**Kick-off: tracked remote-controlled flail mower**

Vineyard and orchard contractors mow steep strips between rows and under wires, where a tractor tips and a man with a brushcutter is slow. Our dealers ask for a narrow machine on tracks, driven by radio, with a flail mower in front. We plan 80 a year.

**Passage and ground**
- Passes a 1 m gap and under wires at 1.6 m.
- At most 850 kg, for a light trailer; mean ground pressure at most 25 kPa.
- Works on 20 degree slopes, up, down and across; drives at 5 km/h.

**Mowing**
- Cuts at least 550 mm wide, at heights from 25 to 75 mm.
- Dense meadow grass takes 30 N m at 3,000 rpm at the cutter shaft.
- The mower follows the ground by itself, at least 10 degrees to each side.
- Two hours of mowing on one filling of petrol.

**Other tools**
- Dealers will fit other tools of up to 150 kg in the mower's place. The operator lifts a tool 300 mm clear of the ground and sets its fore-and-aft angle by 15 degrees either way.

**Safety and service**
- Stops from the transmitter and from the machine; no single fault may defeat a stop.
- Thrown objects: EN ISO 4254-12.
- If the radio fails it must still drive home, and with a dead engine it must tow.
- A dealer changes cutters in the field with hand tools.
- It lives with dust, wet grass, mud, stones and summer heat.

**Money and means**
- Works cost at most EUR 16,000, so that dealers can sell below EUR 30,000.
- We are a sheet-metal and welding works with a small turning shop. There is no money for press tools, and at most EUR 15,000 for all patterns and moulds together.

**Design reasoning**

**What 850 kg on a 20 degree bank asks**

I size at the mass limit. The slope pulls with 850 x 9.81 x sin 20 = 2.85 kN, and rolling in soft grass, taken as a tenth of the load, adds 0.8 kN: about 3.6 kN. For a tool I take 150 kg with a shock factor of 1.7, or 2.5 kN on the coupler. The cutter needs 30 N m x 314 rad/s = 9.4 kW.

**How wide a track**

The tracks stand on 1,080 mm between idler and sprocket. A 150 mm track would press with 8,340 N / (2 x 0.15 x 1.08 m2) = 25.7 kPa, just too much. A 180 mm track gives 21.4 kPa. With the tracks 600 mm apart the carrier is about 785 mm wide over its cover screws, and a tub 390 mm wide inside remains between them.

**Where the engine goes**

The low place for the engine is that tub. But engine and pump measure 555 mm along the crankshaft, so they cannot lie across it. Lengthwise, the V-twin's 360 mm would leave 15 mm a side for cooling air, and the oil tank would lose its place. So the engine stands crosswise on the deck at the rear, where it also balances the raised tool without ballast. The 55 L oil tank sinks into the tub, the battery lies ahead of it, and valves and controls go on a shelf under a tube guard. The price is a higher centre of mass.

**Oil to the tracks and to the cutter**

The rotor is 2.3 m from the engine, beyond a moving boom. A jointed shaft would have to follow lift, tilt and roll; hoses do that easily.

Each sprocket sits directly on a 200 cm3 orbital motor with a spring brake. Rated at 450 N m on a pitch radius of 137.5 mm, the two pull 6.5 kN against the 3.6 needed. A small motor with a gearbox would pull as much, but adds two gearboxes to the cost. At 96 rpm, 12 teeth of 72 mm give 5 km/h, for 19 L/min a side. A 12 cm3 load-sensing pump supplies 43 L/min at 3,600 rpm; an 11 cm3 gear pump feeds the rotor.

The 20 kW engine gives 53 N m. The rotor's pump takes about 39 at full load, so the controller slows the tracks when the engine sags.

**Keeping the track on**

In reverse the idler carries both strands: 2 x 480 / 0.1375 = 7.0 kN at peak torque. Its recoil spring is therefore caged at 7.5 kN: 56 mm of squeeze at 134 N/mm. It yields 35 mm to a stone. An M20 screw moves idler and caged spring together to set the track.

**A cutter drive that stays inside the gap**

A motor on the rotor's end would reach some 180 mm beyond the side plate, with its hoses where posts strike. I put it behind and above the rotor, its body inboard, with a 1:1 belt under a cover that stands out 105 mm with its screws. The motor is rated at 34 N m, or 10.7 kW. With a service factor of 1.4 the belt must carry 15 kW. I count on 5 to 5.9 kW a rib, so two ribs are too few and three just do. The belt maker must confirm this.

Sixteen hammers, 64 mm wide at 37.5 mm pitch, overlap and cut 627 mm. Their tips run on a 160 mm radius at 50 m/s. The second half of the rotor repeats the first half's angles turned by 180 degrees, so force and couple cancel.

**Letting the head find the ground**

The head runs on two casters and a rear roller. It rolls 14 degrees each way on a 50 mm pin and pitches 6 degrees on its hitch, while a float valve frees the lift. Powered levelling would need sensors and another cylinder for what the ground does free. Roller arms in 22 mm hole steps and equal rings on the caster spindles give cuts of 18, 40, 62 and 84 mm.

One caster may have to take the tracks' whole push of 7 kN. A plain 40 x 5 mm arm would see an estimated 340 MPa at the 40 mm cut, and pass its yield of 355 at the two higher cuts. So the 8 mm frame bracket runs forward along the arm and is welded to the caster's block. Together they see 7 kN x 248 mm / 8.2 cm3 = 212 MPa at the highest cut, an estimate that needs a test. There the push acts 207 mm below the spindle's lower bush. A 35 mm spindle would bend to about 345 MPa, its yield; at 40 mm it sees 7 kN x 207 mm / 6.28 cm3 = 231 MPa.

**Lifting and levelling 150 kg**

Lift arms alone would lean a tool back by the full 24 degrees of lift. A second cylinder, with rockers and an H-link, turns the coupler 20 degrees each way. The lift cylinder, 50 mm bore and 25 mm rod, pulls with 23.6 kN at 160 bar. On its shortest lever of 236 mm that is 5.6 kN m; I count on 4.8. A 150 kg tool centred where the rotor sits comes at most 1.1 m out and needs 1.6, plus the boom. The links turn on 25 mm hardened pins in bronze bushes. At 31.4 kN of push the cylinder's pin sees 38 MPa in double shear, with its tapped hole taken off. Bending governs: 31.4 kN x 96 mm / 8 / 1.53 cm3 = 246 MPa, against a yield of about 750 for tempered 42CrMo4.

**Eighty a year without press tools**

Nearly all structure is laser-cut, folded and welded: S355 for the tub, track frames and boom, S235 for the rear deck and most covers and guards. The guard's mesh is cut into the panel itself, which saves a frame and a wire insert. Three pieces earn a pattern or a mould. An idler turned from a billet would start at 33 kg for a 7 kg wheel, so it is cast in sand with 3 degrees of draft. The hooked hammers, 1,280 a year, are investment-cast in 42CrMo4. The 20 L fuel tank is rotationally moulded, since its mould is far cheaper than a blow mould. Engine, pumps, motors, valves, cylinders, tracks, bearings and radio are bought.

**Stopping it, and getting it home**

The stop button and the receiver each open two channels. One cuts the valve coils, so spools centre and brakes close; the other cuts the ignition. At "hand" on the key switch the coils stay dead and five levers on the valves drive the machine. A single ignition relay, stuck, would then defeat the button, so two lie in series, each on its own contact of the button. A hand pump on the brake valve lifts the brakes for towing, and a bypass frees the motors.

**Hoses, assembly and service**

Work hoses leave the valve bank forward, most drop in sleeves before the grille, and those for the head cross to the boom near its pivot. The 50 mm suction line carries 83 L/min at 0.8 m/s. Track frames, tank, power unit, guard, boom and head are built separately, then bolted or pinned on in that order. Flail bolts go in from the rotor's middle, so a hammer changes under the hood with two spanners. Hatches open the battery and the wheel motors' ports.

**Check against the brief**

- 1 m gap: met, 850 mm; 973 mm with both casters swung out.
- 1.6 m wires: met, 1,430 mm over the aerial.
- 850 kg: my budget is 650 kg, but the parts add up nearer 750, and oil and petrol add about 60. That makes some 810 before hoses and wiring, a thin margin: to be tested on the scales.
- 25 kPa: met, 20 kPa at 810 kg.
- 20 degrees: the pull is met. Across the slope is to be tested. Facing downhill with a 150 kg tool fully raised is missed: I estimate tipping at 18 degrees, so the tool must travel low and the controller limits the lift. For that it reads a tilt sensor on the boom against the one on the machine. How to hold the lift down at "hand", where the levers go round the controller, has to be worked out before release.
- 5 km/h: met, though not together with a full cut on a steep climb.
- 30 N m at 3,000 rpm: not shown yet. The motor gives 34 at a full 200 bar, less a few percent in the belt; the pressure lost in hoses and valve has to be worked out, and so has leakage, which may take 9% of the speed.
- 550 mm cut: met, 627. Heights: met, 18 to 84 mm.
- 10 degrees of following: met, 14.
- 150 kg tool: met, 1.6 kN m plus the boom against the lift's 4.8. 300 mm lift: missed with the mower held level, where about 185 mm remain under the casters; leaned back with the boom it clears about 320. Before release I must ask the dealers whether leaned back will do; a level 300 mm needs a longer boom, which tips the machine sooner. 15 degrees of tilt: met near the ground, 20 from the boom's own angle. Forward it is missed with the tool fully raised, which still leans back by 24 - 20 = 4 degrees; if the dealers need it there, the tilt linkage must reach further.
- Two hours: to be tested. At full power, about 9.4 L an hour, 20 L last 2.1 hours.
- Single-fault stop: met at "hand" by the circuit, as with one ignition relay or one contact of the button stuck, the other still cuts the ignition. Single-fault stop by radio, and thrown objects: to be tested. Two overlapping rubber curtains close the front.
- Driving without radio, towing, field change of cutters: provided for, to be tried.
- Dust, wet, mud, stones and summer heat: not shown. Seals guard the wheel bearings, and the oil cooler is rated at 7 kW for about 5.5; what it sheds in summer air has to be worked out, the rest tried in the field.
- Cost and tooling: not costed; both must be added up against EUR 16,000 and EUR 15,000 before release. Ungeared motors, passive head, cut mesh and only three pieces with patterns or moulds serve them.

Weak spots I accept: the cut is 77 mm narrower than the tracks on each side, so passes must overlap. Turning on the spot should work on the level, but on a 20 degree bank the machine must turn in an arc. The oil rests only 36 s in the tank at full flow. Three things still open are not in the model: the longer boom, should the dealers want a level 300 mm, more forward tilt for a raised tool, and a way to hold the lift down at "hand".

design.py (build123d, millimetres) builds the pieces and their assembly, and ends with product, the parts list, where each made piece names the folder of its shop programs. Its other words: bodies: what moves as one, the first standing still; joins: how the copies of a body hold; joints: a tree, each at 0 in the pose drawn; stops: copies that meet at the end of a range; loops: pins that close a linkage; couples: gears, screws, belts and cables; rolls: how it runs on the floor; springs: their two ends; cables: drawn only; order: each copy with the way it comes from, and how far; show: about six seconds of the product at work; along: threaded on before the wire is fixed; yearly: how many are made in a year; spec: the ratings, loads, sizes and flows of such a product; drives: what moves each axis; tools: tool points with their payload. Part 1 of 6:

FILE: design.py
"""Narrow tracked tool carrier with a front flail mower. It travels toward -y; its left is +x; y = 0 at the idler axles."""

import functools
import math

from build123d import *


SIDES = (1, -1)  # left, right

# Fasteners, ISO 4017, 7040, 7380 and 273. Hexagon bolts are class 10.9, locknuts class 10; every screw without a locknut is set with medium thread locker
FLATS = {6: 10, 8: 13, 10: 16, 12: 18, 16: 24, 20: 30}
HEAD_HEIGHT = {6: 4, 8: 5.3, 10: 6.4, 12: 7.5, 16: 10, 20: 12.5}
NUT_HEIGHT = {8: (6.8, 9.5), 10: (8.4, 11.9), 12: (10.8, 14.9), 16: (14.8, 19.1)}
THREAD_PITCH = {3: 0.5, 6: 1, 8: 1.25, 10: 1.5, 12: 1.75, 16: 2, 20: 2.5}
TAP_DRILL = {6: 5, 8: 6.8, 10: 8.5, 12: 10.2, 16: 14, 20: 17.5}
CLEAR = {3: 3.2, 6: 6.6, 8: 9, 10: 11, 12: 13.5, 16: 17.5}
DRILL_POINT, KEY_PROUD, KEYWAY_DEPTH = 118, 3, 3.3  # keys to DIN 6885
THREAD_DEPTH = {"frame boss": 24, "post": 15, "axle": 18, "pin": 20, "nipple": 9, "roll pin": 32, "shaft": 24, "spring seat": 30}
CLINCH_HOLE, WELD_NUT_HOLE, WASHER_M6 = 8.7, 10.5, (6.4, 12, 1.6)  # M6 clinch nut, M8 weld nut DIN 929, ISO 7089
WELD_GAP, DRILLED_GAP = 0.3, 0.25  # play of a boss or tube in the cut or drilled hole that it is welded into
FORK_PLAY, AXLE_PLAY = 1, 0.5  # a welded and coated fork is so much wider than the coated piece, or the plated axle, that is bolted into it

# Tracks 180 x 72 x 42
TRACK_X, TRACK_WIDTH = 300, 180
TRACK_PITCH, TRACK_LINKS, SPROCKET_TEETH = 72, 42, 12
WHEELBASE = (TRACK_LINKS - SPROCKET_TEETH) * TRACK_PITCH / 2
PITCH_RADIUS = SPROCKET_TEETH * TRACK_PITCH / math.tau
WHEEL_RADIUS, TRACK_BAND, TRACK_TREAD = 128, 18, 14
AXLE_Z = WHEEL_RADIUS + TRACK_BAND + TRACK_TREAD
HORN_GAP, HORN_WIDTH, HORN_HEIGHT, TRACK_WINDOW = 28, 15, 18, (40, 24)

# Track frames, rollers and idlers
ROLLER_AXLE, IDLER_AXLE = 112, 91
FRAME_GAP, FRAME_T, FRAME_TOP_T, FRAME_TOP_Z, FRAME_TOP_Y = ROLLER_AXLE + AXLE_PLAY, 6, 4, 205, (200, 890)
FRAME_OUTLINE = [(-60, 100, 20), (135, 100, 30), (180, 55, 20), (900, 55, 20), (900, 220, 10), (-60, 220, 20)]
FRAME_BOSS_YS, FRAME_BOSS_ZS = (160, 860), (115, 185)
FRAME_BOSSES = [(y, z) for y in FRAME_BOSS_YS for z in FRAME_BOSS_ZS]
FRAME_WINDOW = (635, 158, 110, 80)  # for a spanner on the tension screw
FRAME_MUD_HOLES = [(285, 150, 120, 80, 25), (445, 150, 120, 80, 25), (770, 150, 80, 80, 25)]
SLIDE_T, SLIDE_LENGTH, SLIDE_RAMP, SLIDE_RIM, SLIDE_GAP = 12, 260, (60, 20), 22, 1  # carries the upper run on its steel cores, between the horns
FRAME_BOSS_D, POST_D, SPIGOT_D, SPIGOT_LENGTH = 40, 25, 16, 5
BEARING_BORE, BEARING_D, BEARING_WIDTH, BEARING_SPLIT = 20, 47, 14, 28.6  # 6204-2RS
AXLE_D, AXLE_PROUD, WHEEL_BORE = 25, 4, 40
SEAL_WIDTH, SEAL_RING = 7, 12.5  # a dirt seal outside each bearing, over a filling of grease, and the hard ring that it runs on
SEAT_DEPTH = BEARING_WIDTH + SEAL_RING - AXLE_PROUD
SEAT_TIGHT, HOUSING_TIGHT = 0.01, 0.02  # k6 and N7
ROLLER_D, ROLLER_WAIST, ROLLER_YS = 100, (56, 64), [250 + 190 * k for k in range(4)]
ROLLER_Z = TRACK_BAND + TRACK_TREAD + ROLLER_D / 2
YOKE_GAP, YOKE_T, YOKE_HEIGHT, YOKE_BACK, YOKE_PLATE_T, YOKE_HOLE = IDLER_AXLE + AXLE_PLAY, 10, 50, 150, 12, 32
GUIDE_D, GUIDE_YS, GUIDE_LENGTH, GUIDE_FLANGE = 24, (0, 90), 7, (35, 3)
RECOIL, GUIDE_TRAVEL = 35, (-25, 38)  # the screw moves idler and caged spring together, 25 forward to take up wear
IDLER_RIM, IDLER_RIM_RADIUS, IDLER_WEB, IDLER_HUB_D = 24, 110, 12, 72
SPRING_D, SPRING_WIRE, SPRING_COILS, SPRING_FITTED, SPRING_FREE = 80, 15, 14, 315, 371  # caged at 7.5 kN, above the drive's 7 kN in reverse; 12.2 kN at full recoil
SEAT_T, SEAT_SPIGOT, SEAT_DIMPLE, DIMPLE_D = 12, 40, 5, 21
GUIDE_CAP_D, GUIDE_CAP_T, TIE_BOLT = 40, 10, 70
SPRING_GUIDE = (42.4, 4, SPRING_FITTED - SEAT_SPIGOT - RECOIL - GUIDE_CAP_T)
BULKHEAD_Y, BULKHEAD_T, BULKHEAD_Z, TENSION_SCREW = 555, 20, 115, 140

# Track covers
COVER_X, COVER_T, COVER_LIP = 384, 3, (32, -65)  # the lip ends 30 under the upper run
COVER_OUTLINE = [(-85, 140, 30), (-40, 90, 30), (1120, 90, 30), (1165, 140, 30), (1165, 200, 30), (1090, 240), (-10, 240), (-85, 200, 30)]
COVER_MUD_HOLES = [(-325, 120, 44, 40), (0, 112, 36, 24), (325, 120, 44, 40)]  # from the cover's middle

# Wheel motors and sprockets
MOTOR_SEAT, MOTOR_SEAT_T, MOTOR_PILOT, MOTOR_FLANGE_T, MOTOR_BOLTS = 150, 15, 125, 17, 160 / math.sqrt(2)  # wheel flange: pilot 125, four M12 on a 160 circle
MOTOR_SHAFT_D, MOTOR_SHOULDER, MOTOR_KEY = 32, 49, (10, 8, 45)  # key to DIN 6885
MOTOR_BODY, MOTOR_PORTS = 58, (73, 111, 150)  # two work ports and the brake's
HUB_D, HUB_LENGTH, HUB_FLANGE_D, HUB_FLANGE = 60, 60, 120, (12, 26)
SPROCKET_T, SPROCKET_TIP, SPROCKET_PCD, SPROCKET_BOLTS = 20, 152, 92, 6
WASHER_D, WASHER_T = 45, 5

# Chassis
TUB_X, TUB_T, BELLY_T, BELLY_Z = 200, 5, 3, 86
NOSE_Y, NOSE_Z, NOSE_T, NOSE_HALF = (-372, 80), 438, 12, 207
DECK_Z, DECK_T, DECK_HALF, DECK_Y, DECK_RIM = 380, 5, 362, (120, 640, 1335), 50
DECK_TOP = DECK_Z + DECK_T
TUB_OUTLINE = [(-366, NOSE_Z), (-300, 200, 30), (-130, 78, 30), (1260, 78, 30), (1320, 160, 30), (1320, DECK_Z), (DECK_Y[0], DECK_Z), (NOSE_Y[1], NOSE_Z)]
BELLY_PATH = [(-358, NOSE_Z - 1), (-293, 205), (-127, BELLY_Z), (1256, BELLY_Z), (1312, 163), (1312, DECK_Z)]
STEP_T, STEP_LAP = 3, 20  # a plate shuts the step between the two decks, and laps under both
TOW_EYE, TOW_EYE_T, TOW_HOLE = (130, 80, 35), 10, 36  # length from the hole, height of the root, radius of the head
TOW_EYES = [(-405, 300, 0), (1370, 300, 180)]  # on each side, for towing, lashing, and lifting with a beam
MEMBER_T, MEMBER_BEND, MEMBER_HEIGHT, MEMBER_FLANGE = 5, 6, 130, (-34, 22)  # cross members; the frame bolts go through their flanges
MEMBER_WINDOWS, MEMBER_NOTCH = [(x, 65, 90, 66, 25) for x in (-115, 0, 115)], 20
BELLY_HATCH_Y, BELLY_HATCH, BELLY_OPENING, BELLY_DRAIN = 1075, (370, 300), (300, 250), 25  # reaches the wheel motors' ports
BELLY_HATCH_SCREWS = [(s * 170, BELLY_HATCH_Y + y) for s in SIDES for y in (-125, 0, 125)]
CLIP_AT, CLIP_RING, CLIP_T = (178, -130), (-56, 60, 72), 3  # holds the hoses to the head
BATTERY_Y, BATTERY, BATTERY_POST = 238, (207, 175, 190), (75, 60, 20)  # case L1
FUSE_STUD, FUSE_HEIGHT = 12, 24
TRAY, TRAY_T = (304, 206), 8
BATTERY_SCREWS = [(s * 137, BATTERY_Y) for s in SIDES]
HATCH, HATCH_T, HATCH_OPENING = (390, 216), 3, (320, 186)
HATCH_SCREWS = [(s * 180, BATTERY_Y + y) for s in SIDES for y in (-80, 80)]
ISOLATOR_AT = (-160, 30)  # in the nose deck, so that the battery's hatch comes off free of leads
HOSE_PORT, HARNESS_PORT = (156, 430, 68, 104, 8), (-85, 928, 70, 40, 18)
BRAKE_VALVE_AT, BRAKE_VALVE = HOSE_PORT[:2], (84, 160, 90)
TOW_KNOBS = [(-58, 36, 45), (58, 28, 30)]  # the hand pump's plunger and the bypass: place along the valve, diameter, reach
PORT_PITCH, PORT_FLATS, PORT_HEIGHT, FEED_PORT_Z = 36, 22, 6, 16  # G3/8 adaptors, with room for a spanner on each hose nut
BRAKE_VALVE_SCREWS = [(BRAKE_VALVE_AT[0], BRAKE_VALVE_AT[1] + y) for y in (-67, 67)]
FUSE_BOX_AT, FUSE_BOX, FUSE_OUTLET_Z = (305, 668), (84, 50, 125), 460
FUSE_BOX_SCREWS = [(FUSE_BOX_AT[0] + x, FUSE_BOX_AT[1]) for x in (-28, 28)]

# Oil tank, 55 litres, filled with 50, which stand 20 above the pump's inlet
OIL_AT, OIL_SIZE, OIL_Z, OIL_T, OIL_LID_T, OIL_LID_RIM, OIL_BEND = (-45, 617), (240, 525), (95, 545), 2, 3, 8, 4
OIL_EAR, OIL_EAR_T, OIL_EAR_HOLES = (34, 70), 5, (20, 205)
FILTER_AT, LID_PORT_D, LID_PORT_BOLTS, HOSE_TAIL = (45, -185), 88, 57.5, (66, 51)
PORT_FLANGE_T, FITTING_T, FILTER_DEPTH, FILTER_TAIL = 12, 10, 180, 32  # G3/4
DRAINS_AT, DRAIN_ELBOW = [(85, 23), (85, 233)], (14, 22, 14, 200)  # flail motor and pump; dip pipe, body, height of the port, depth
SUCTION_D, SUCTION_WALL, SUCTION_Y, SUCTION_Z = 50, 2, 760, 440  # 83 L/min run at 0.8 m/s
DIP_MOUTH, DIP_BEND, DIP_PROUD, OUTLET_BEND, OUTLET_TAIL = (-100, 150), 100, 12, 75, 90
BAFFLE, BAFFLE_Y, SUMP_AT, SUMP_HOLE = (178, 410), -87, (85, 0), 60  # two baffles between return and suction; the plug in the floor, and its hole in the belly
SUMP_THREAD, SUMP_SOCKET, SUMP_SPIGOT, SUMP_PLUG = 18, (32, 12), 26, (23, 4, 12)  # M18 x 1.5 to DIN 908

# Engine and pump
ENGINE_X, ENGINE_Y, CRANK_HEIGHT, CRANK_D, CRANK_PROUD = -23, 1130, 135, 25.4, 72
MOUNT_D, MOUNT_HEIGHT, MOUNT_STUD, MOUNTS = 40, 30, 15, [(x, ENGINE_Y + y) for x in (-240, 10) for y in (-145, 145)]
ENGINE_PLATE_T, ENGINE_WINDOW, ENGINE_FEET = 6, (200, 110, 30), [(y, x) for x in (-40, -160) for y in (-85, 85)]
CRANK_Z = DECK_TOP + MOUNT_HEIGHT + ENGINE_PLATE_T + CRANK_HEIGHT
BELL_LENGTH, BELL_FLANGE_T, BELL_BOLTS = 120, 10, 117
COUPLING_AT, COUPLING_HUB, COUPLING_SPIDER = 21, 35, 20  # size 28
SAE_PILOT, SAE_BOLTS, SAE_FLANGE_T, PUMP_SHAFT_D = 82.55, 106.4, 14, 15.88  # SAE A flange
PUMP_SECTIONS, PUMP_PORT = [(SAE_FLANGE_T, 118), (122, 180)], (38, 12)  # the piston pump for tracks and cylinders, the gear pump for the rotor
PUMP_PORT_ZS = (45, 90, 150)  # load signal, piston pump, gear pump
PUMP_XS, PUMP_HEIGHT = [ENGINE_X + BELL_LENGTH + z for z in PUMP_PORT_ZS], 112
INLET_BEND, INLET_TAIL, CASE_DRAIN = 35, 50, (58, 100)  # the inlet is under the pump; the case drain's elbow is on top, so that the case stays full
STARTER_AT, TAILPIPE_AT = (-132, -45), (70, 190)

# Guard
HOOP_D, HOOP_WALL, HOOP_X, HOOP_YS, HOOP_Z, HOOP_BEND = 30, 2, 310, (800, 1130), 1395, 90
FOOT, FOOT_T, FOOT_BOLTS = (60, 110), 8, 38
GUARD_FEET = [(s * HOOP_X, y) for s in SIDES for y in HOOP_YS]
GUARD_BOLTS = [(x, y + k * FOOT_BOLTS) for x, y in GUARD_FEET for k in SIDES]
SHELF_T, SHELF_RIM, SHELF_BEND = 3, 32, 3
TOP_SHELF_Z, TOP_SHELF_HALF, TOP_SHELF_Y = 1150, 356, (760, DECK_Y[2])
TANK_SHELF_Z, TANK_SHELF_Y = 780, (722, 935)
RIM_SCREW_DROP, DECK_SCREW_Z = 20, 414
PANEL_T, PANEL_BEND, PANEL_Y, PANEL_HALF, PANEL_RETURN = 2, 2, 1041, 301, 34
PANEL_SCREW_YS, PANEL_SCREW_X = (PANEL_Y - 170, PANEL_Y + 170), 343
PANEL_TOP_SCREWS = [(s * PANEL_SCREW_X, y) for s in SIDES for y in PANEL_SCREW_YS]
MESH_HOLE, MESH_PITCH, MESH_COLUMNS, MESH_TOP, MESH_LOW = 18, 25, 21, 1095, (620, 470)
PANEL_RIB, PANEL_RIBS = (560, 15, 3), [(1122, 0), (505, -17)]  # each rib's height and slope
PANEL_KNOB_AT, PANEL_VENT, PANEL_VENT_ZS = (764, 890), (18, 5), [665 + 16 * k for k in range(5)]
REAR_HALF, REAR_SCREW_XS = 324, (-290, 0, 290)
SLAT, SLAT_PITCH, SLAT_COLUMNS, GRILLE_ROWS, GRILLE_SLAT_Z = (100, 15), (115, 29), 5, 7, 640
HOSE_WINDOW, WIRE_WINDOW = (SLAT[0], SLAT[1] + 2 * SLAT_PITCH[1], SLAT[1] / 2), (60, 22, 10)
HOSE_WINDOW_AT, TANK_NOTCH_PLAY = (OIL_AT[0] + FILTER_AT[0], GRILLE_SLAT_Z - SLAT_PITCH[1]), 3  # the oil tank reaches back through the grille
WIRE_WINDOW_AT, GROMMET_WALL, GROMMET_LIP, GROMMET_BARB = (FUSE_BOX_AT[0] - 14, FUSE_OUTLET_Z), 2, 4, 0.8
GRILLE_HALF, GRILLE_FOOT, GRILLE_SCREWS = 326, 27, [(s * 225, 705) for s in SIDES]

# Fuel tank, 20 litres; it lies 10 clear of each leg of the front hoop, and its neck leans out from under the top shelf
FUEL, FUEL_RADIUS, FUEL_END_RADIUS, FUEL_WALL, FUEL_BEAD = (570, 170, 240), 25, 20, 4, (150, 12, 2)  # the bead's height, radius and depth
FUEL_BOSS_X, FUEL_BOSS_D, FUEL_BOSS_RISE, FILLER_HOLE = -75, 76, 45, 50
NECK_D, NECK_PITCH, NECK_THREAD, NECK_LENGTH, FILLER_D = 60, 6, 22, 30, 45  # canister thread S60 x 6
NECK_LEAN = math.degrees(math.atan2(FUEL[1] - 2 * FUEL_RADIUS, FUEL[2] - 2 * FUEL_RADIUS))  # along the diagonal, where the mould parts
CAP_D, CAP_TOP = 76, 8
FUEL_Y = TANK_SHELF_Y[0] - PANEL_T + FUEL[1] / 2
PICK_UP_AT, PICK_UP_HOLE, PICK_UP_PORT = (-215, 30), 14, 10
STRAP_X, STRAP_WIDTH, STRAP_T, STRAP_FOOT = 165, 30, 2, 32
LINER_WIDTH, LINER_T, LINER_SQUEEZE, STRAP_TAKE_UP = 36, 3, 1, 6  # each strap's soft liner lies in a groove of the tank
SHIELD, SHIELD_TONGUE, SHIELD_SCREW_XS = (620, 300), (-125, 30, -110), (-250, 0, 250)  # its tongue hangs before the muffler's end
SHIELD_LIP, SHIELD_POST, SHIELD_POST_X, SHIELD_POST_SCREW = (564, 18), 12, 297, 240  # its top is folded over, and screwed to two posts between the shelves
FUEL_HOSE_D, FUEL_HOSE_Z, FUEL_HOLE, FUEL_CLIP_Z, FUEL_CLIP_REACH = 9, TANK_SHELF_Z + FUEL[2] + PICK_UP_PORT, 14, 930, 31  # the hose passes a grommet and a clip
STRAP_SCREWS = [(s * STRAP_X, FUEL_Y + FUEL[1] / 2 + 20) for s in SIDES]

# On and under the top shelf
VALVE_AT, VALVE_SECTIONS, VALVE_PITCH, LEVER_TOP = (145, 880), 5, 40, (85, 255)
VALVE_COIL, VALVE_ELBOWS, ELBOW_REACH = (100, 36), ((-28, 108), (22, 134)), 70
VALVE_FEET = [(s * 125, y) for s in SIDES for y in (-35, 35)]
VALVE_KNOB, KNOB_STUD = (106, -25, 112), 10  # sets the second relief valve
COOLER_AT, COOLER, COOLER_SCREWS = (256, 1165), (64, 300, 320), (-120, 120)
BOX_AT, BOX, BOX_T, BOX_FOOT, GASKET_T = (-112, 900), (170, 220, 120), 2, 24, 2
BOX_SCREWS = [(s * (BOX[0] / 2 + 14), y) for s in SIDES for y in (-80, 80)]
STOP_AT, KEY_AT, STOP_HOLE = (58, 20), (0, 35), 22.5  # 22 mm panel holes, IEC 60947-5-1
BOARD, BOARD_T, BOARD_AT, STANDOFF = (140, 130), 1.6, (-112, 868), 12
BOARD_HOLES = [(x, y) for x in (-65, 0, 65) for y in (-60, 60)]
GLANDS = [(BOX_AT[0] + 31 * k, 982) for k in range(-2, 3)] + [(BOX_AT[0] + 31 * k, 951) for k in (1, 2)]
PLUGS = [(-48, 47), (-8, 47), (18, 47), (22, -52), (57, 47), (29, 47), (-42, -52)]  # on the board, one for each gland
STOP_PLUG, KEY_PLUG, PLUG_HEIGHT = (52, -52), (58, -30), 12
RECEIVER_AT, RECEIVER, RECEIVER_SCREWS = (-272, 935), (76, 130, 70), (-76, 76)
SENSOR_AT, SENSOR_SCREWS = (-258, 812), (-22, 22)
SHELF_PORTS = [(VALVE_AT[0], 912, 170, 30, 14), (0, 1030, 50, 24, 11), (*RECEIVER_AT, 30, 16, 7), (*SENSOR_AT, 20, 14, 6)]  # for hoses and cables
TANK_ELBOW = ((210, SHELF_PORTS[0][1]), 28)  # the valve bank's return, so far under the shelf

# Lift linkage: (y, z) from the boom's pivot
LIFT_PIVOT = (-280, 580)
HEEL, RAM_FOOT, TILT_FOOT = (130, 320), (310, -82), (-20, 515)
ROCKER_PIVOT, KNEE, TILT_PIVOT, DRAG_PIN = (-490, 330), (-654, 467), (-420, 165), (-570, 180)
LIFT_RANGE, TILT_RANGE, ROLL_RANGE = (-7, 24), (-20, 20), 14
PIN_D, PIN_PLAY, PIN_HEAD, PIN_FLOAT, KEEPER, GREASE_D = 25, 0.04, (50, 8), 0.5, 19, 4  # 25 H8/f7
PIN_RELIEF = 2  # round groove under the head, where the grinding wheel runs out
BUSH_D, BUSH_LENGTH, BUSH_FLANGE, BUSH_TIGHT = 30, 20, (40, 2), 0.05
BOSS_D, BOSS_HALF, LUG_X, LUG_T = 50, 52, 54.5, 12
JIB, JIB_WALL, JIB_END, JIB_SLOPE, JIB_LENGTH = (80, 60), 5, (30, 420), 9, 490
JIB_BOLTS, JIB_SLEEVE = (40, 170, 375, 460), (25, 4, 81)  # the bolts clamp on the sleeves, which stand 10 proud of the tube, clear of their 4 mm fillets
BOOM_GAP = JIB_SLEEVE[2] + FORK_PLAY
CHEEK_T, WEB_T, WEB_BEND = 8, 6, 200
CHEEK_OUTLINE = [(-45, -48, 40), (80, -48, 50), (175, 60, 80), (175, 360, 120), (45, 580, 45), (-125, 535, 160), (-210, 400, 220), (-185, 170, 220)]
FRONT_WEB, BACK_WEB = [(-178, 335), (-160, 185), (-62, 30)], (62, 45, 470)
LAMP_AT, LAMP_RISE = (45, 515), 100
BOOM_SENSOR_AT = (95, 400)
FOOT_PLATE, FOOT_PLATE_T = (230, -360, 72), 12
FOOT_PLATE_BOLTS = [(s * 95, y) for s in SIDES for y in (-335, -205, 0)]
RAM_D, ROD_D, EYE_D, EYE_WIDTH = 60, 25, 45, 80  # 50/25 cylinders
LIFT_RAM, TILT_RAM = (290, 279), (400, 500)  # barrel and rod, each from its pin
FLOAT_VALVE_AT, FLOAT_COIL = 150, 70  # along the lift cylinder, and to its left
LINK_T, LINK_RADIUS, LINK_WEB = 20, 28, 170

# Coupler and headstock: (y, z) from the tilt pivot
COUPLER, COUPLER_WALL, COUPLER_TOP, COUPLER_HOLE_AT, COUPLER_HOLE = (120, 200, 180), 6, -45, (48, 78), 16
ROLL_Z, ROLL_D, ROLL_COLLAR, ROLL_JOURNAL = -185, 50, (70, 8), 148
ROLL_X = -40  # over the head's centre of mass, which its drive draws to the right
ROLL_TUBE, ROLL_BUSH, ROLL_FLANGE, ROLL_TIGHT, ROLL_CAP_T = (75, 140), (56, 35), (70, 3), 0.07, 8
ROLL_Y = -COUPLER[0] / 2 - ROLL_COLLAR[1]
PEG_X, PEG_D, PEG_LENGTH = 62, 25, 36  # from the roll pin
STOCK_HALF, STOCK_T, STOCK_HEIGHT, STOCK_YS = 90, 8, 110, (-82, -200)
STOCK_FRONT_T, STOCK_WINDOW = 12, 70  # the front plate carries the top link in bending; a window lightens each cheek

# Flail head: (y, z) from the rotor's axis
ROTOR_AT = (-1215, 200)
HEAD_HALF, HEAD_SIDE_T, HOOD_T, HOOD_BEND = 340, 6, 4, 8
HEAD_OUT = HEAD_HALF + HEAD_SIDE_T
HEAD_FORK = HEAD_OUT + FORK_PLAY / 2  # inside of the roller's arms and of the caster frame's brackets
HOOD_PATH = [(-285, 30), (-285, 85), (-215, 147, 80), (-45, 180), (95, 180), (185, 85), (185, -70)]
SIDE_FRONT = [(-47, 191, 20), (-220, 157, 80), (-297, 90, 15), (-297, 35, 10), (-235, 0, 30), (-235, -140, 15), (-215, -160, 15)]
SIDE_REAR = [(160, -160, 15), (195, -100, 15), (270, -100, 15), (270, 55, 20)]
INSPECTION, GREY_COVER, GREY_COVER_T, GREY_COVER_AT = (480, 70), (610, 145), 2, 79
GREY_COVER_SCREWS = [(x, y) for x in (-280, 0, 280) for y in (-56, 56)]
MESH_COVER_HALF, MESH_COVER_Y, MESH_COVER_SCREWS = 305, (-38, -10, 128), [(x, -27) for x in (-270, 0, 270)]
VENT, VENT_PITCH, VENT_GRID, VENT_SLANT = (32, 6), (16, 36), (36, 3), 60
APRON_Y, APRON_Z, CURTAIN_T, CURTAIN_Z = -215, (-112, 136), 5, -175  # the curtains hang 15 below the cut, and folded back stay outside the hammers' circle
CURTAIN_SLIT, CURTAIN_FINGER = 45, 84  # two layers, one turned over, so that each covers the other's slits
STRIP, STRIP_T, CURTAIN_BOLTS = 30, 4, [(x, -92) for x in (-290, -145, 0, 145, 290)]
RIB_X, RIB_T, RIB_PLAY = 175, 10, 1
PITCH_PIVOT, PITCH_STOP, PITCH_RANGE = (270, 90), (195, 145), 6  # the head rocks on its hitch, low and over the roller, so that roller and casters ride over stones
RIB_BOLTS, LEG_X = [PITCH_STOP, PITCH_PIVOT], RIB_X - RIB_PLAY
PITCH_BUSH, PITCH_FLANGE, PITCH_HOLE = (25, RIB_T + 2 * RIB_PLAY), (40, 4), 25.5
CROSS_TUBE, CROSS_WALL, CROSS_Z = 50, 3, 40  # leads the hitch's loads from the ribs to the side plates
CROSS_Y = HOOD_PATH[-1][0] + HOOD_T + CROSS_TUBE / 2
BEAM, BEAM_WALL, BEAM_AT, BEAM_LEG_T = 60, 4, (225, 275), 8
HITCH_LUG, HITCH_LUG_T, HITCH_REACH, TOP_LINK_T = 46, 8, 34, 20
TOP_FORK, LOW_FORK = TOP_LINK_T + FORK_PLAY, 2 * (STOCK_HALF + STOCK_T) + FORK_PLAY
TOP_PIN_Z = -95

# Rotor
ROTOR_D, ROTOR_WALL, ROTOR_HALF = 88.9, 6, 318
PLUG_D, PLUG_PLAY, PLUG_LENGTH, PLUG_RECESS = 79, 0.05, 30, 15  # each stub sits on a shoulder in the tube's bored end
STUB_SHOULDER, JOURNAL_D, JOURNAL_PLAY, JOURNAL_X, PULLEY_X, PULLEY_SEAT = 45, 35, 0.01, 347, 392, (25, 33)
ROTOR_SLOT, SLOT_PLATE_T, WRAP_RING = STUB_SHOULDER + 3, 3, (70, 3, 25)  # a plate shuts each side plate's slot; its ring reaches into the tube and keeps grass off the stub
UNIT_SQUARE, UNIT_BOLTS, UNIT_T, UNIT_RING, RING_SCREW_Z = 117, 92, 16, (47, 43), 38  # UCF207
FLAILS, FLAIL_PITCH, FLAIL_ROWS, FLAIL_RADIUS, TIP_RADIUS = 16, 37.5, (0, 180, 45, 225, 135, 315, 90, 270), 65, 160
HAMMER_BOSS, HAMMER_HEEL, HAMMER_BLADE, HAMMER_BORE, FLAIL_LUG_T, FLAIL_GAP = (34, 30), 15, 64, 18.5, 8, 31
FLAIL_SLEEVE, FLAIL_HOLE = (17.8, 2.4), 12.5  # the bolt clamps the lugs on the sleeve, and the hammer swings on that

# Belt drive
DRIVE_AT, BELT_COVER_RADIUS, BELT_COVER_DEPTH, BELT_COVER_T = (280, 295), 85, 98, 2
PULLEY_D, GROOVES, GROOVE_PITCH, GROOVE_EDGE = 130, 3, 15, 10  # SPA 125 to ISO 4183
PULLEY_WIDTH = (GROOVES - 1) * GROOVE_PITCH + 2 * GROOVE_EDGE
PULLEY_HUB_D, PULLEY_HUB, PULLEY_WEB, PULLEY_FILLET, PULLEY_KEY = 50, 35, 12, 3, (8, 7, 25)
PULLEY_RECESS_D, PULLEY_INSET = 90, 4  # the rim overhangs the hub toward the bearing by the inset; washer and screw lie in its outer recess
POSTS, BELT_TAKE_UP, MOTOR_BANJO, BANJO_APART, MOTOR_DRAIN = [(130, 28), (280, -28)], 24, 127, 25, (-34, 18)
JACK_AT, JACK_HEIGHT, JACK_LUG_T, JACK_SCREW = 345, 18, 12, 50  # a screw in a lug pushes the motor along its slots
MOTOR_RIB, MOTOR_RIB_T, MOTOR_RIB_SNIPE, MOTOR_RIB_AT = (350, 20), 4, (60, 5), (255, 72)  # two ribs under the cover hold the motor square against the belt's pull
DRIVE_ANGLE = math.degrees(math.atan2(DRIVE_AT[1], DRIVE_AT[0]))
DRIVE_SPAN = math.hypot(*DRIVE_AT)

# Rear roller and skids
REAR_ROLLER, REAR_ROLLER_Y, REAR_HUB_LENGTH, REAR_HUB_X = (88.9, 4, 640), 235, 30, 326
REAR_ROLLER_Z, REAR_STUB_X = REAR_ROLLER[0] / 2 - ROTOR_AT[1], REAR_HUB_X - SEAT_DEPTH + BEARING_WIDTH
HEIGHT_STEP, ARM_T, ARM_WIDTH, ARM_BOLT_ZS = 22, 8, 50, (-76, -10)
SKID_T, SKID_BEND, SKID_Z, SKID_WIDTH, SKID_HALF, SKID_BOLTS = 5, 6, -185, 50, 165, [(s * 140, -118) for s in SIDES]

# Caster frame and push rail
FRAME_D, FRAME_WALL, FRAME_BEND = 40, 5, 100
FRAME_X = HEAD_FORK - FRAME_D / 2
FRAME_BACK, FRAME_Z, FRAME_SLOPE, FRAME_KNEE, FRAME_LOW = 128, 208, 30, -320, 118
BRACKET_T, BRACKET_BOLTS = 8, [(-262, 70), (-185, 110), (-50, 148)]
RAIL_D, RAIL_WALL, RAIL_BEND, RAIL_FOOT, RAIL_HEIGHT, RAIL_LEAN = 25, 2, 50, (-48, 238), 214, 22
SCREEN_LIP, SCREEN_HOLE, SCREEN_PITCH, SCREEN_GRID = 16, 13, 18, (34, 10)
CASTER_Y, CASTER_BLOCK, CASTER_TRAIL = -410, (60, 70), 50
FRONT_BAR = (32, 2.5, 2 * FRAME_X - CASTER_BLOCK[0])  # ties the two casters together
CASTER_D, CASTER_WIDTH, CASTER_RIM_D, CASTER_AXLE_D = 220, 80, 130, 20
FORK_GAP, FORK_T, FORK_RISE, FORK_CROWN, CROWN_T = 90, 6, 128, 70, 12
SPINDLE_D, SPINDLE_BUSH, SPINDLE_FLANGE = 40, 46, (55, 2)
SPINDLE_COLLAR, SPACER_TUBE, SPACER_RINGS, SLEEVE_WALL = (50, 13), (50, 4.5), 3, 3

# Places that follow from the sizes
TILT_AT = (LIFT_PIVOT[0] + TILT_PIVOT[0], LIFT_PIVOT[1] + TILT_PIVOT[1])
LOW_PIN = (BEAM_AT[0] + BEAM / 2 + HITCH_REACH, BEAM_AT[1])
BEAM_PIN = (BEAM_AT[0], BEAM_AT[1] + BEAM / 2 + HITCH_REACH)
TOP_PIN = (STOCK_YS[1] - STOCK_FRONT_T / 2 - HITCH_REACH, TOP_PIN_Z)
LINK_LENGTH = math.dist(KNEE, DRAG_PIN)
SHORT_GRIP, LONG_GRIP = BOOM_GAP + 2 * CHEEK_T, 2 * (LUG_X + LUG_T)


def plus(a, b):
    return tuple(p + q for p, q in zip(a, b))


def minus(a, b):
    return tuple(p - q for p, q in zip(a, b))


def heading(a, b):
    return math.degrees(math.atan2(b[1] - a[1], b[0] - a[0]))


def square(side):
    return [(s * side / 2, k * side / 2) for s in SIDES for k in SIDES]


def on_jib(distance):
    return minus(JIB_END, polar(distance, JIB_SLOPE))


def head_to_coupler(point):
    return minus(plus(ROTOR_AT, point), TILT_AT)


# Sketch and feature helpers


def outline(corners):
    """A closed shape through corners (u, v) or (u, v, radius)."""
    with BuildSketch() as shape:
        Polygon(*[c[:2] for c in corners], align=None)
        for c in corners:
            if len(c) > 2:
                fillet(shape.vertices().sort_by_distance((c[0], c[1], 0))[0], c[2])
    return shape.sketch


def band(path, thickness, radius):
    """The section of a bent sheet: one face runs along the path, the metal lies to its left. A third number is that bend's own inside radius."""
    ways = [heading(a, b) for a, b in zip(path, path[1:])]
    near, far = [], []
    for point, before, after in zip(path, ways[:1] + ways, ways + ways[-1:]):
        turn = (after - before + 180) % 360 - 180
        other = plus(point, polar(thickness / math.cos(math.radians(turn / 2)), before + turn / 2 + 90))
        inside = point[2] if len(point) > 2 else radius
        radii = (inside + thickness, inside) if turn > 0 else (inside, inside + thickness)
        near.append((*point[:2], radii[0]) if turn else point[:2])
        far.append((*other, radii[1]) if turn else other)
    return outline(near + far[::-1])


def hull(circles):
    """A shape drawn tight round circles (u, v, radius), listed anticlockwise."""
    pairs = list(zip(circles, circles[1:] + circles[:1]))
    normals = [heading(a, b) - math.degrees(math.acos((a[2] - b[2]) / math.dist(a[:2], b[:2]))) for a, b in pairs]
    with BuildSketch() as shape:
        with BuildLine():
            for (a, b), normal, following in zip(pairs, normals, normals[1:] + normals[:1]):
                Line(plus(a, polar(a[2], normal)), plus(b, polar(b[2], normal)))
                CenterArc(b[:2], b[2], normal, (following - normal) % 360)
        make_face()
    return shape.sketch


def holes(centres, diameter):
    with Locations(*centres):
        Circle(diameter / 2, mode=Mode.SUBTRACT)


def pin_holes(centres, keeper=180):
    """Holes for pivot pins, each with the thread of its keeper screw at that angle."""
    holes(centres, PIN_D)
    holes([plus(at, polar(KEEPER, keeper)) for at in centres], 6)


def window(u, v, width, height, radius=10):
    with Locations((u, v)):
        RectangleRounded(width, height, radius, mode=Mode.SUBTRACT)


def spun(profile):
    """A solid of revolution about Z from its half section (radius, z)."""
    with BuildPart() as body:
        with BuildSketch(Plane.XZ):
            add(outline(profile))
        revolve(axis=Axis.Z)
    return body.part


def tapped_hole(size, depth, drilled=None):
    """A blind thread that runs down from z = 0; its tap drill goes three pitches further, or as far as given."""
    core, drilled = TAP_DRILL[size] / 2, drilled or depth + 3 * THREAD_PITCH[size]
    point = core / math.tan(math.radians(DRILL_POINT / 2))
    return spun([(0, 0), (size / 2, 0), (size / 2, -depth), (core, -depth), (core, -drilled), (0, -drilled - point)])


def rod(diameter, z0, z1, at=(0, 0), mode=Mode.ADD):
    with Locations((*at, (z0 + z1) / 2)):
        Cylinder(diameter / 2, z1 - z0, mode=mode)


def block(x, y, z, mode=Mode.ADD):
    with Locations((sum(x) / 2, sum(y) / 2, sum(z) / 2)):
        Box(x[1] - x[0], y[1] - y[0], z[1] - z[0], mode=mode)


def pierce(plane, centres, diameter, depth):
    """Round holes, drawn on the plane, that go so deep to both sides of it."""
    with BuildSketch(plane) as drilled:
        with Locations(*centres):
            Circle(diameter / 2)
    extrude(drilled.sketch, amount=depth, both=True, mode=Mode.SUBTRACT)


def relief(radius, z):
    """A round groove beside a shoulder, where the grinding wheel runs out."""
    with BuildSketch(Plane.XZ) as groove:
        with Locations((radius + PIN_RELIEF, z)):
            SlotCenterToCenter(2 * PIN_RELIEF, PIN_RELIEF)
    revolve(groove.sketch, axis=Axis.Z, mode=Mode.SUBTRACT)


def round_tube(diameter, wall, length):
    with BuildPart() as tube:
        with BuildSketch():
            Circle(diameter / 2)
            Circle(diameter / 2 - wall, mode=Mode.SUBTRACT)
        extrude(amount=length / 2, both=True)
    return tube.part


def box_section(width, height, wall):
    with BuildSketch() as section:
        RectangleRounded(width, height, 2 * wall)
        RectangleRounded(width - 2 * wall, height - 2 * wall, wall, mode=Mode.SUBTRACT)
    return section.sketch


def bent_tube(corners, diameter, wall, radius):
    with BuildPart() as tube:
        with BuildLine() as path:
            FilletPolyline(*corners, radius=radius)
        with BuildSketch(Plane(corners[0], z_dir=minus(corners[1], corners[0]))):
            Circle(diameter / 2)
            Circle(diameter / 2 - wall, mode=Mode.SUBTRACT)
        sweep(path=path.wire())
    return tube.part


def key_shape(key, shaft, middle):
    """A round-ended parallel key as it lies in the +X side of a shaft along Z."""
    width, height, length = key
    with BuildPart() as body:
        with BuildSketch(Plane((shaft / 2 + KEY_PROUD, 0, middle), x_dir=(0, 0, 1), z_dir=(-1, 0, 0))):
            SlotOverall(length, width)
        extrude(amount=height)
    return body.part


def keyed_bore(key, shaft, length):
    rod(shaft, 0, length, mode=Mode.SUBTRACT)
    block((0, shaft / 2 + KEYWAY_DEPTH), (-key[0] / 2, key[0] / 2), (0, length), Mode.SUBTRACT)


# Standard parts


def hexagon(size, height):
    corner, flat = FLATS[size] / math.sqrt(3), FLATS[size] / 2
    edge = 0.8 * (corner - flat)
    with BuildPart() as head:
        with BuildSketch():
            RegularPolygon(corner, 6)
        extrude(amount=height)
        add(spun([(0, 0), (corner + 1, 0), (corner + 1, height - edge - 1), (flat - 0.2, height), (0, height)]), mode=Mode.INTERSECT)
    return head.part


@functools.cache
def make_bolt(size, length):
    with BuildPart() as bolt:
        add(hexagon(size, HEAD_HEIGHT[size]))
        rod(size, -length, 0)
        chamfer(bolt.edges().sort_by(Axis.Z)[0], 0.6)
    return bolt.part


@functools.cache
def make_locknut(size):
    metal, whole = NUT_HEIGHT[size]
    with BuildPart() as nut:
        add(hexagon(size, metal))
        rod(0.9 * FLATS[size], metal, whole)
        rod(size, 0, whole, mode=Mode.SUBTRACT)
    return nut.part


def make_thin_nut(size):
    with BuildPart() as nut:
        add(hexagon(size, size / 2))
        Hole(size / 2)
    return nut.part


@functools.cache
def make_button_screw(length):
    with BuildPart() as screw:
        add(spun([(0, -length), (2.4, -length), (3, 0.6 - length), (3, 0), (5.25, 0), (5.25, 0.6), (4.2, 2.3, 3), (2.1, 3.3), (0, 3.3)]))
        with BuildSketch(Plane.XY.offset(3.3)):
            RegularPolygon(2, 6, major_radius=False)
        extrude(amount=-2, mode=Mode.SUBTRACT)
    return screw.part


def make_clinch_nut():
    with BuildPart() as nut:
        rod(11, 0, 4)
        rod(CLINCH_HOLE, -0.9, 0)
        Hole(3)
    return nut.part


def make_weld_nut():
    with BuildPart() as nut:
        with BuildSketch():
            RegularPolygon(7, 6, major_radius=False)
        extrude(amount=6.5)
        rod(WELD_NUT_HOLE - 0.1, -0.9, 0)
        Hole(4)
    return nut.part


def make_washer():
    bore, outside, thick = WASHER_M6
    with BuildPart() as washer:
        rod(outside, 0, thick)
        Hole(bore / 2)
    return washer.part


def make_board_screw():
    with BuildPart() as screw:
        add(spun([(0, -6), (1.5, -6), (1.5, 0), (2.8, 0), (2.8, 1.1), (1.6, 2.4), (0, 2.4)]))
    return screw.part


def make_set_screw():
    with BuildPart() as screw:
        add(spun([(0, -6), (2, -6), (3, -5), (3, 0), (0, 0)]))
        with BuildSketch():
            RegularPolygon(1.5, 6, major_radius=False)
        extrude(amount=-2.5, mode=Mode.SUBTRACT)
    return screw.part


def make_standoff():
    with BuildPart() as standoff:
        rod(4.2, 0, STANDOFF)
        Hole(1.5)
    return standoff.part


def make_gland():
    with BuildPart() as gland:
        with BuildSketch():
            RegularPolygon(9.5, 6, major_radius=False)
        extrude(amount=3.5)
        add(spun([(0, -8), (8, -8), (8, 0), (7.6, 0), (7.6, 5.5), (10.6, 5.5), (10.6, 19), (7.6, 25), (0, 25)]))
        Hole(5)
    return gland.part


def make_grommet(length, width, radius, sheet):
    """For that opening in so thick a sheet: its lip lies on z = 0, and its barb snaps behind the sheet."""
    with BuildPart() as grommet:
        for grown, low, high in ((GROMMET_LIP, 0, GROMMET_WALL), (0, -sheet, 0), (GROMMET_BARB, -sheet - GROMMET_WALL, -sheet)):
            with BuildSketch(Plane.XY.offset(low)):
                RectangleRounded(length + 2 * grown, width + 2 * grown, radius + grown)
                window(0, 0, length - 2 * GROMMET_WALL, width - 2 * GROMMET_WALL, radius - GROMMET_WALL)
            extrude(amount=high - low)
    return grommet.part


def make_grease_nipple():
    with BuildPart() as nipple:
        with BuildSketch():
            RegularPolygon(4.5, 6, major_radius=False)
        extrude(amount=3)
        add(spun([(0, -6), (4, -6), (4, 0), (2.2, 0), (2.2, 6), (3.25, 7.5), (2.2, 10), (0, 10)]))
    return nipple.part


def make_inner_ring():
    with BuildPart() as ring:
        rod(BEARING_SPLIT, 0, BEARING_WIDTH)
        Hole(BEARING_BORE / 2)
        chamfer(ring.edges().filter_by(GeomType.CIRCLE).group_by(Edge.length)[0], 0.6)
    return ring.part


def make_outer_ring():
    with BuildPart() as ring:
        rod(BEARING_D, 0, BEARING_WIDTH)
        chamfer(ring.edges().filter_by(GeomType.CIRCLE), 0.6)
        Hole(BEARING_SPLIT / 2 + 0.05)
    return ring.part


def make_wheel_seal():
    """Its lips face outward, along +Z."""
    shaft, case = AXLE_D / 2, BEARING_D / 2
    with BuildPart() as seal:
        add(spun([(shaft, 0), (case, 0), (case, SEAL_WIDTH), (case - 2, SEAL_WIDTH), (case - 2, 2), (shaft + 3, 2), (shaft + 3, SEAL_WIDTH - 1), (shaft, SEAL_WIDTH - 1)]))
    return seal.part


def make_seal_ring():
    with BuildPart() as ring:
        rod(AXLE_D, 0, SEAL_RING)
        Hole(BEARING_BORE / 2)
        chamfer(ring.edges().filter_by(GeomType.CIRCLE), 0.3)
    return ring.part


def make_tie_bolt():
    with BuildPart() as bolt:
        add(spun([(0, -TIE_BOLT), (7.4, -TIE_BOLT), (8, 0.6 - TIE_BOLT), (8, 0), (12, 0), (12, 14.4), (10.5, 16), (0, 16)]))
        with BuildSketch(Plane.XY.offset(16)):
            RegularPolygon(7, 6, major_radius=False)
        extrude(amount=-8.8, mode=Mode.SUBTRACT)
    return bolt.part


# Running gear


def track_station(distance):
    """A place on the track, measured back from under the idler; X points outward from the line of the wheels' centres."""
    wrap = math.pi * PITCH_RADIUS
    upper, along = divmod(distance % (2 * (WHEELBASE + wrap)), WHEELBASE + wrap)
    run, turn = min(along, WHEELBASE), math.degrees(max(along - WHEELBASE, 0) / PITCH_RADIUS)
    return Location((WHEELBASE - run if upper else run, 0, 0), (0, 0, 180 * upper - 90 + turn))


def make_track():
    outer, horn = WHEEL_RADIUS + TRACK_BAND, WHEEL_RADIUS - HORN_HEIGHT

    def stations(phase):
        return [track_station((k + phase) * TRACK_PITCH) for k in range(TRACK_LINKS)]

    with BuildPart() as bar:
        with BuildSketch():
            Polygon((outer - 4, -21), (AXLE_Z, -14), (AXLE_Z, 14), (outer - 4, 21), align=None)
        extrude(amount=(TRACK_WIDTH - HORN_GAP) / 4, both=True)
    with BuildPart() as tooth:
        with BuildSketch():
            Polygon((horn, -7), (WHEEL_RADIUS + 2, -15), (WHEEL_RADIUS + 2, 15), (horn, 7), align=None)
        extrude(amount=HORN_WIDTH / 2, both=True)
    with BuildPart() as track:
        with BuildSketch():
            with Locations((WHEELBASE / 2, 0)):
                SlotCenterToCenter(WHEELBASE, 2 * outer)
                SlotCenterToCenter(WHEELBASE, 2 * WHEEL_RADIUS, mode=Mode.SUBTRACT)
        extrude(amount=TRACK_WIDTH / 2, both=True)
        with Locations(*[place * Pos(0, 0, s * (TRACK_WIDTH + HORN_GAP) / 4) for s in SIDES for place in stations(0.5 + s / 4)]):
            add(bar.part)  # staggered tread bars
        with Locations(*[place * Pos(0, 0, s * (HORN_GAP + HORN_WIDTH) / 2) for s in SIDES for place in stations(0.5)]):
            add(tooth.part)  # guide horns of the steel cores
        with Locations(*[place * Pos(PITCH_RADIUS, 0) for place in stations(0)]):
            Box(2 * TRACK_BAND, *TRACK_WINDOW, mode=Mode.SUBTRACT)  # windows for the sprocket's teeth
    return track.part

def make_frame_plate():
    first, last = plus(GUIDE_YS, GUIDE_TRAVEL)
    with BuildPart() as plate:
        with BuildSketch():
            add(outline(FRAME_OUTLINE))
            with Locations(((first + last) / 2, AXLE_Z)):
                SlotOverall(last - first + GUIDE_D, GUIDE_D + 0.8, mode=Mode.SUBTRACT)
            for opening in [FRAME_WINDOW] + FRAME_MUD_HOLES:
                window(*opening)
            holes([(y, ROLLER_Z) for y in ROLLER_YS], CLEAR[10])
            holes(FRAME_BOSSES, SPIGOT_D + WELD_GAP)
        extrude(amount=FRAME_T / 2, both=True)
    return plate.part


def make_frame_top():
    with BuildPart() as top:
        with BuildSketch():
            Rectangle(FRAME_GAP, FRAME_TOP_Y[1] - FRAME_TOP_Y[0])
        extrude(amount=FRAME_TOP_T)
    return top.part


def make_track_slide():
    """An arch on the frame's top, with a ramp at each end."""
    half, top, (run, drop) = SLIDE_LENGTH / 2, AXLE_Z + WHEEL_RADIUS - SLIDE_GAP - FRAME_TOP_Z - FRAME_TOP_T, SLIDE_RAMP
    rear = [(half - run, top - SLIDE_RIM, 30), (half - SLIDE_RIM, 0), (half, 0), (half, top - drop, 15), (half - run, top, 150)]
    with BuildPart() as slide:
        with BuildSketch():
            add(outline(rear + [(-c[0], *c[1:]) for c in rear[::-1]]))
        extrude(amount=SLIDE_T / 2, both=True)
    return slide.part


def make_bulkhead():
    with BuildPart() as bulkhead:
        with BuildSketch():
            with Locations((0, (BULKHEAD_Z + FRAME_TOP_Z) / 2 - AXLE_Z)):
                Rectangle(FRAME_GAP, FRAME_TOP_Z - BULKHEAD_Z)
            holes([(0, 0)], 20)
        extrude(amount=BULKHEAD_T)
    return bulkhead.part


def welded_boss(diameter, length, thread, depth):
    """A boss with a spigot for the plate that it is welded to, and a thread in its free end."""
    radius, spigot = diameter / 2, SPIGOT_D / 2
    with BuildPart() as boss:
        add(spun([(0, -SPIGOT_LENGTH), (spigot - 0.5, -SPIGOT_LENGTH), (spigot, 0.5 - SPIGOT_LENGTH), (spigot, 0), (radius, 0), (radius, length - 0.5), (radius - 0.5, length), (0, length)]))
        with Locations((0, 0, length)):
            add(tapped_hole(thread, depth), mode=Mode.SUBTRACT)
    return boss.part


def make_frame_boss():
    return welded_boss(FRAME_BOSS_D, TRACK_X - FRAME_GAP / 2 - FRAME_T - TUB_X, 12, THREAD_DEPTH["frame boss"])


def make_cover_boss():
    return welded_boss(POST_D, COVER_X - TRACK_X - FRAME_GAP / 2 - FRAME_T, 8, THREAD_DEPTH["post"])


def make_track_cover():
    (rear, top), (front, _) = COVER_OUTLINE[5:7]
    middle = (front + rear) / 2
    with BuildPart() as cover:
        with BuildSketch():
            with Locations((-middle, 0)):
                add(outline(COVER_OUTLINE))
                holes(FRAME_BOSSES + [(2 * middle - y, z) for y, z in FRAME_BOSSES], CLEAR[8])
            for hole in COVER_MUD_HOLES:
                window(*hole)
        extrude(amount=COVER_T)
        with BuildSketch(Plane.YZ):  # sloping lip that sheds earth
            add(band([(top - 10, 0), (top + 3, 0), plus((top + 3, 0), polar(*COVER_LIP))], COVER_T, 4))
        extrude(amount=(rear - front) / 2, both=True)
    return cover.part


def bearing_bore(half):
    """The inside of a wheel with a seal and a 6204 bearing in each face, from its top down."""
    seat, floor = (BEARING_D - HOUSING_TIGHT) / 2, half - SEAT_DEPTH
    upper = [(seat + 0.5, half), (seat, half - 0.5), (seat, floor), (WHEEL_BORE / 2, floor)]
    return upper + [(r, -z) for r, z in upper[::-1]]


def make_roller():
    half, tread, (waist, groove) = ROLLER_AXLE / 2 - AXLE_PROUD, ROLLER_D / 2, ROLLER_WAIST
    upper = [(waist / 2, groove / 2), (tread, groove / 2), (tread, half - 2), (tread - 2, half)]
    with BuildPart() as roller:
        add(spun([(r, -z) for r, z in upper[::-1]] + upper + bearing_bore(half)))
    return roller.part


def make_idler(stock=0):
    """With stock: the rough casting."""
    half, hub, rim, web = IDLER_AXLE / 2 - AXLE_PROUD + stock, IDLER_HUB_D / 2, IDLER_RIM / 2 + stock, IDLER_WEB / 2
    draft = math.tan(math.radians(3))
    tread = [(WHEEL_RADIUS + stock + 1, 0), (WHEEL_RADIUS + stock, rim)] if stock else [(WHEEL_RADIUS, rim - 2), (WHEEL_RADIUS - 2, rim)]
    upper = tread + [(IDLER_RIM_RADIUS + (rim - web) * draft, rim), (IDLER_RIM_RADIUS, web, 4), (hub, web, 8), (hub - (half - web) * draft, half)]
    lower = [(c[0], -c[1], *c[2:]) for c in upper[::-1] if c[1]]
    with BuildPart() as idler:
        add(spun(lower + upper + ([(0, half), (0, -half)] if stock else bearing_bore(half))))
    return idler.part


def wheel_axle(length):
    half, seat = length / 2, (BEARING_BORE + SEAT_TIGHT) / 2
    shoulder = half - SEAL_RING - BEARING_WIDTH
    upper = [(AXLE_D / 2, shoulder), (seat, shoulder), (seat, half - 1), (seat - 0.5, half), (0, half)]
    with BuildPart() as axle:
        add(spun([(r, -z) for r, z in upper[::-1]] + upper))
        with Locations(Pos(0, 0, half), Pos(0, 0, -half) * Rot(180, 0, 0)):
            add(tapped_hole(10, THREAD_DEPTH["axle"]), mode=Mode.SUBTRACT)
    return axle.part


def make_roller_axle():
    return wheel_axle(ROLLER_AXLE)


def make_idler_axle():
    return wheel_axle(IDLER_AXLE)


def make_yoke_arm():
    half = YOKE_HEIGHT / 2
    with BuildPart() as arm:
        with BuildSketch():
            add(outline([(-half, -half, 20), (YOKE_BACK + 8, -half, 3), (YOKE_BACK + 8, half, 3), (-half, half, 20)]))
            holes([(GUIDE_YS[0], 0)], CLEAR[10])
            holes([(GUIDE_YS[1], 0)], 10)
        extrude(amount=YOKE_T / 2, both=True)
    return arm.part


def make_yoke_plate():
    with BuildPart() as plate:
        with BuildSketch():
            RectangleRounded(YOKE_GAP, SPRING_D, 8)
            holes([(0, 0)], YOKE_HOLE)  # passes the tie bolt and its key
        extrude(amount=YOKE_PLATE_T)
    return plate.part


def make_spring_guide():
    return round_tube(*SPRING_GUIDE)


def make_guide_cap():
    with BuildPart() as cap:
        with BuildSketch():
            Circle(GUIDE_CAP_D / 2)
            holes([(0, 0)], CLEAR[16])
        extrude(amount=GUIDE_CAP_T)
    return cap.part


def top_hat(diameter, length, brim, screw):
    """A screw clamps it on one plate, and another plate runs free under its brim."""
    radius, bore, (flange, thick) = diameter / 2, CLEAR[screw] / 2, brim
    top = length + thick
    with BuildPart() as bush:
        add(spun([(bore, 0), (radius - 0.5, 0), (radius, 0.5), (radius, length), (flange / 2, length), (flange / 2, top - 0.5), (flange / 2 - 0.5, top), (bore, top)]))
    return bush.part


def make_guide_bush():
    return top_hat(GUIDE_D, GUIDE_LENGTH, GUIDE_FLANGE, 10)


def make_recoil_spring():
    with BuildPart() as spring:
        rod(SPRING_D, 0, SPRING_FITTED)
        Hole(SPRING_D / 2 - SPRING_WIRE)
    return spring.part


def make_spring_seat():
    radius, spigot = SPRING_D / 2, SPRING_D / 2 - SPRING_WIRE - 1
    with BuildPart() as seat:
        add(spun([(0, -SEAT_SPIGOT), (spigot - 2, -SEAT_SPIGOT), (spigot, 2 - SEAT_SPIGOT), (spigot, 0), (radius, 0), (radius, SEAT_T - 1), (radius - 1, SEAT_T), (0, SEAT_T)]))
        rod(DIMPLE_D, SEAT_T - SEAT_DIMPLE, SEAT_T, mode=Mode.SUBTRACT)
        with Locations(Pos(0, 0, -SEAT_SPIGOT) * Rot(180, 0, 0)):
            add(tapped_hole(16, THREAD_DEPTH["spring seat"]), mode=Mode.SUBTRACT)
    return seat.part


def make_wheel_motor():
    with BuildPart() as motor:
        with BuildSketch():
            RectangleRounded(MOTOR_SEAT - 8, MOTOR_SEAT - 8, 15)
            holes(square(MOTOR_BOLTS), CLEAR[12])
        extrude(amount=MOTOR_FLANGE_T)
        nose = [(48, 1), (48, 25), (40, MOTOR_SHOULDER - 4), (0, MOTOR_SHOULDER - 4)]
        brake = [(0, -175), (52, -175), (MOTOR_BODY, -169), (MOTOR_BODY, -125), (52, -125), (52, -60), (56, -60), (56, -MOTOR_SEAT_T), (MOTOR_PILOT / 2, -MOTOR_SEAT_T), (MOTOR_PILOT / 2, 1)]
        add(spun(brake + nose))
        rod(40, 5, MOTOR_SHOULDER, mode=Mode.SUBTRACT)
        with BuildSketch(Plane.XZ):  # G1/2 ports
            with Locations(*[(0, -depth) for depth in MOTOR_PORTS[:2]]):
                Circle(13)
        extrude(amount=-MOTOR_BODY)
    return motor.part


def make_motor_shaft():
    end = MOTOR_SHOULDER + HUB_LENGTH - 2
    with BuildPart() as shaft:
        rod(39.9, 5.5, MOTOR_SHOULDER)
        rod(MOTOR_SHAFT_D, MOTOR_SHOULDER, end)
        chamfer(shaft.edges().sort_by(Axis.Z)[-1], 1)
        add(key_shape(MOTOR_KEY, MOTOR_SHAFT_D, MOTOR_SHOULDER + HUB_LENGTH / 2), mode=Mode.SUBTRACT)
        rod(10, end - 22, end, mode=Mode.SUBTRACT)
    return shaft.part


def make_sprocket_hub():
    body, flange, (back, face) = (HUB_D - 0.05) / 2, HUB_FLANGE_D / 2, HUB_FLANGE
    with BuildPart() as hub:
        add(spun([(0, 0), (body - 1, 0), (body, 1), (body, back), (flange - 1, back), (flange, back + 1), (flange, face), (body, face), (body, HUB_LENGTH - 1), (body - 1, HUB_LENGTH), (0, HUB_LENGTH)]))
        keyed_bore(MOTOR_KEY, MOTOR_SHAFT_D, HUB_LENGTH)
        with PolarLocations(SPROCKET_PCD / 2, SPROCKET_BOLTS, 30):
            Hole(5)
    return hub.part
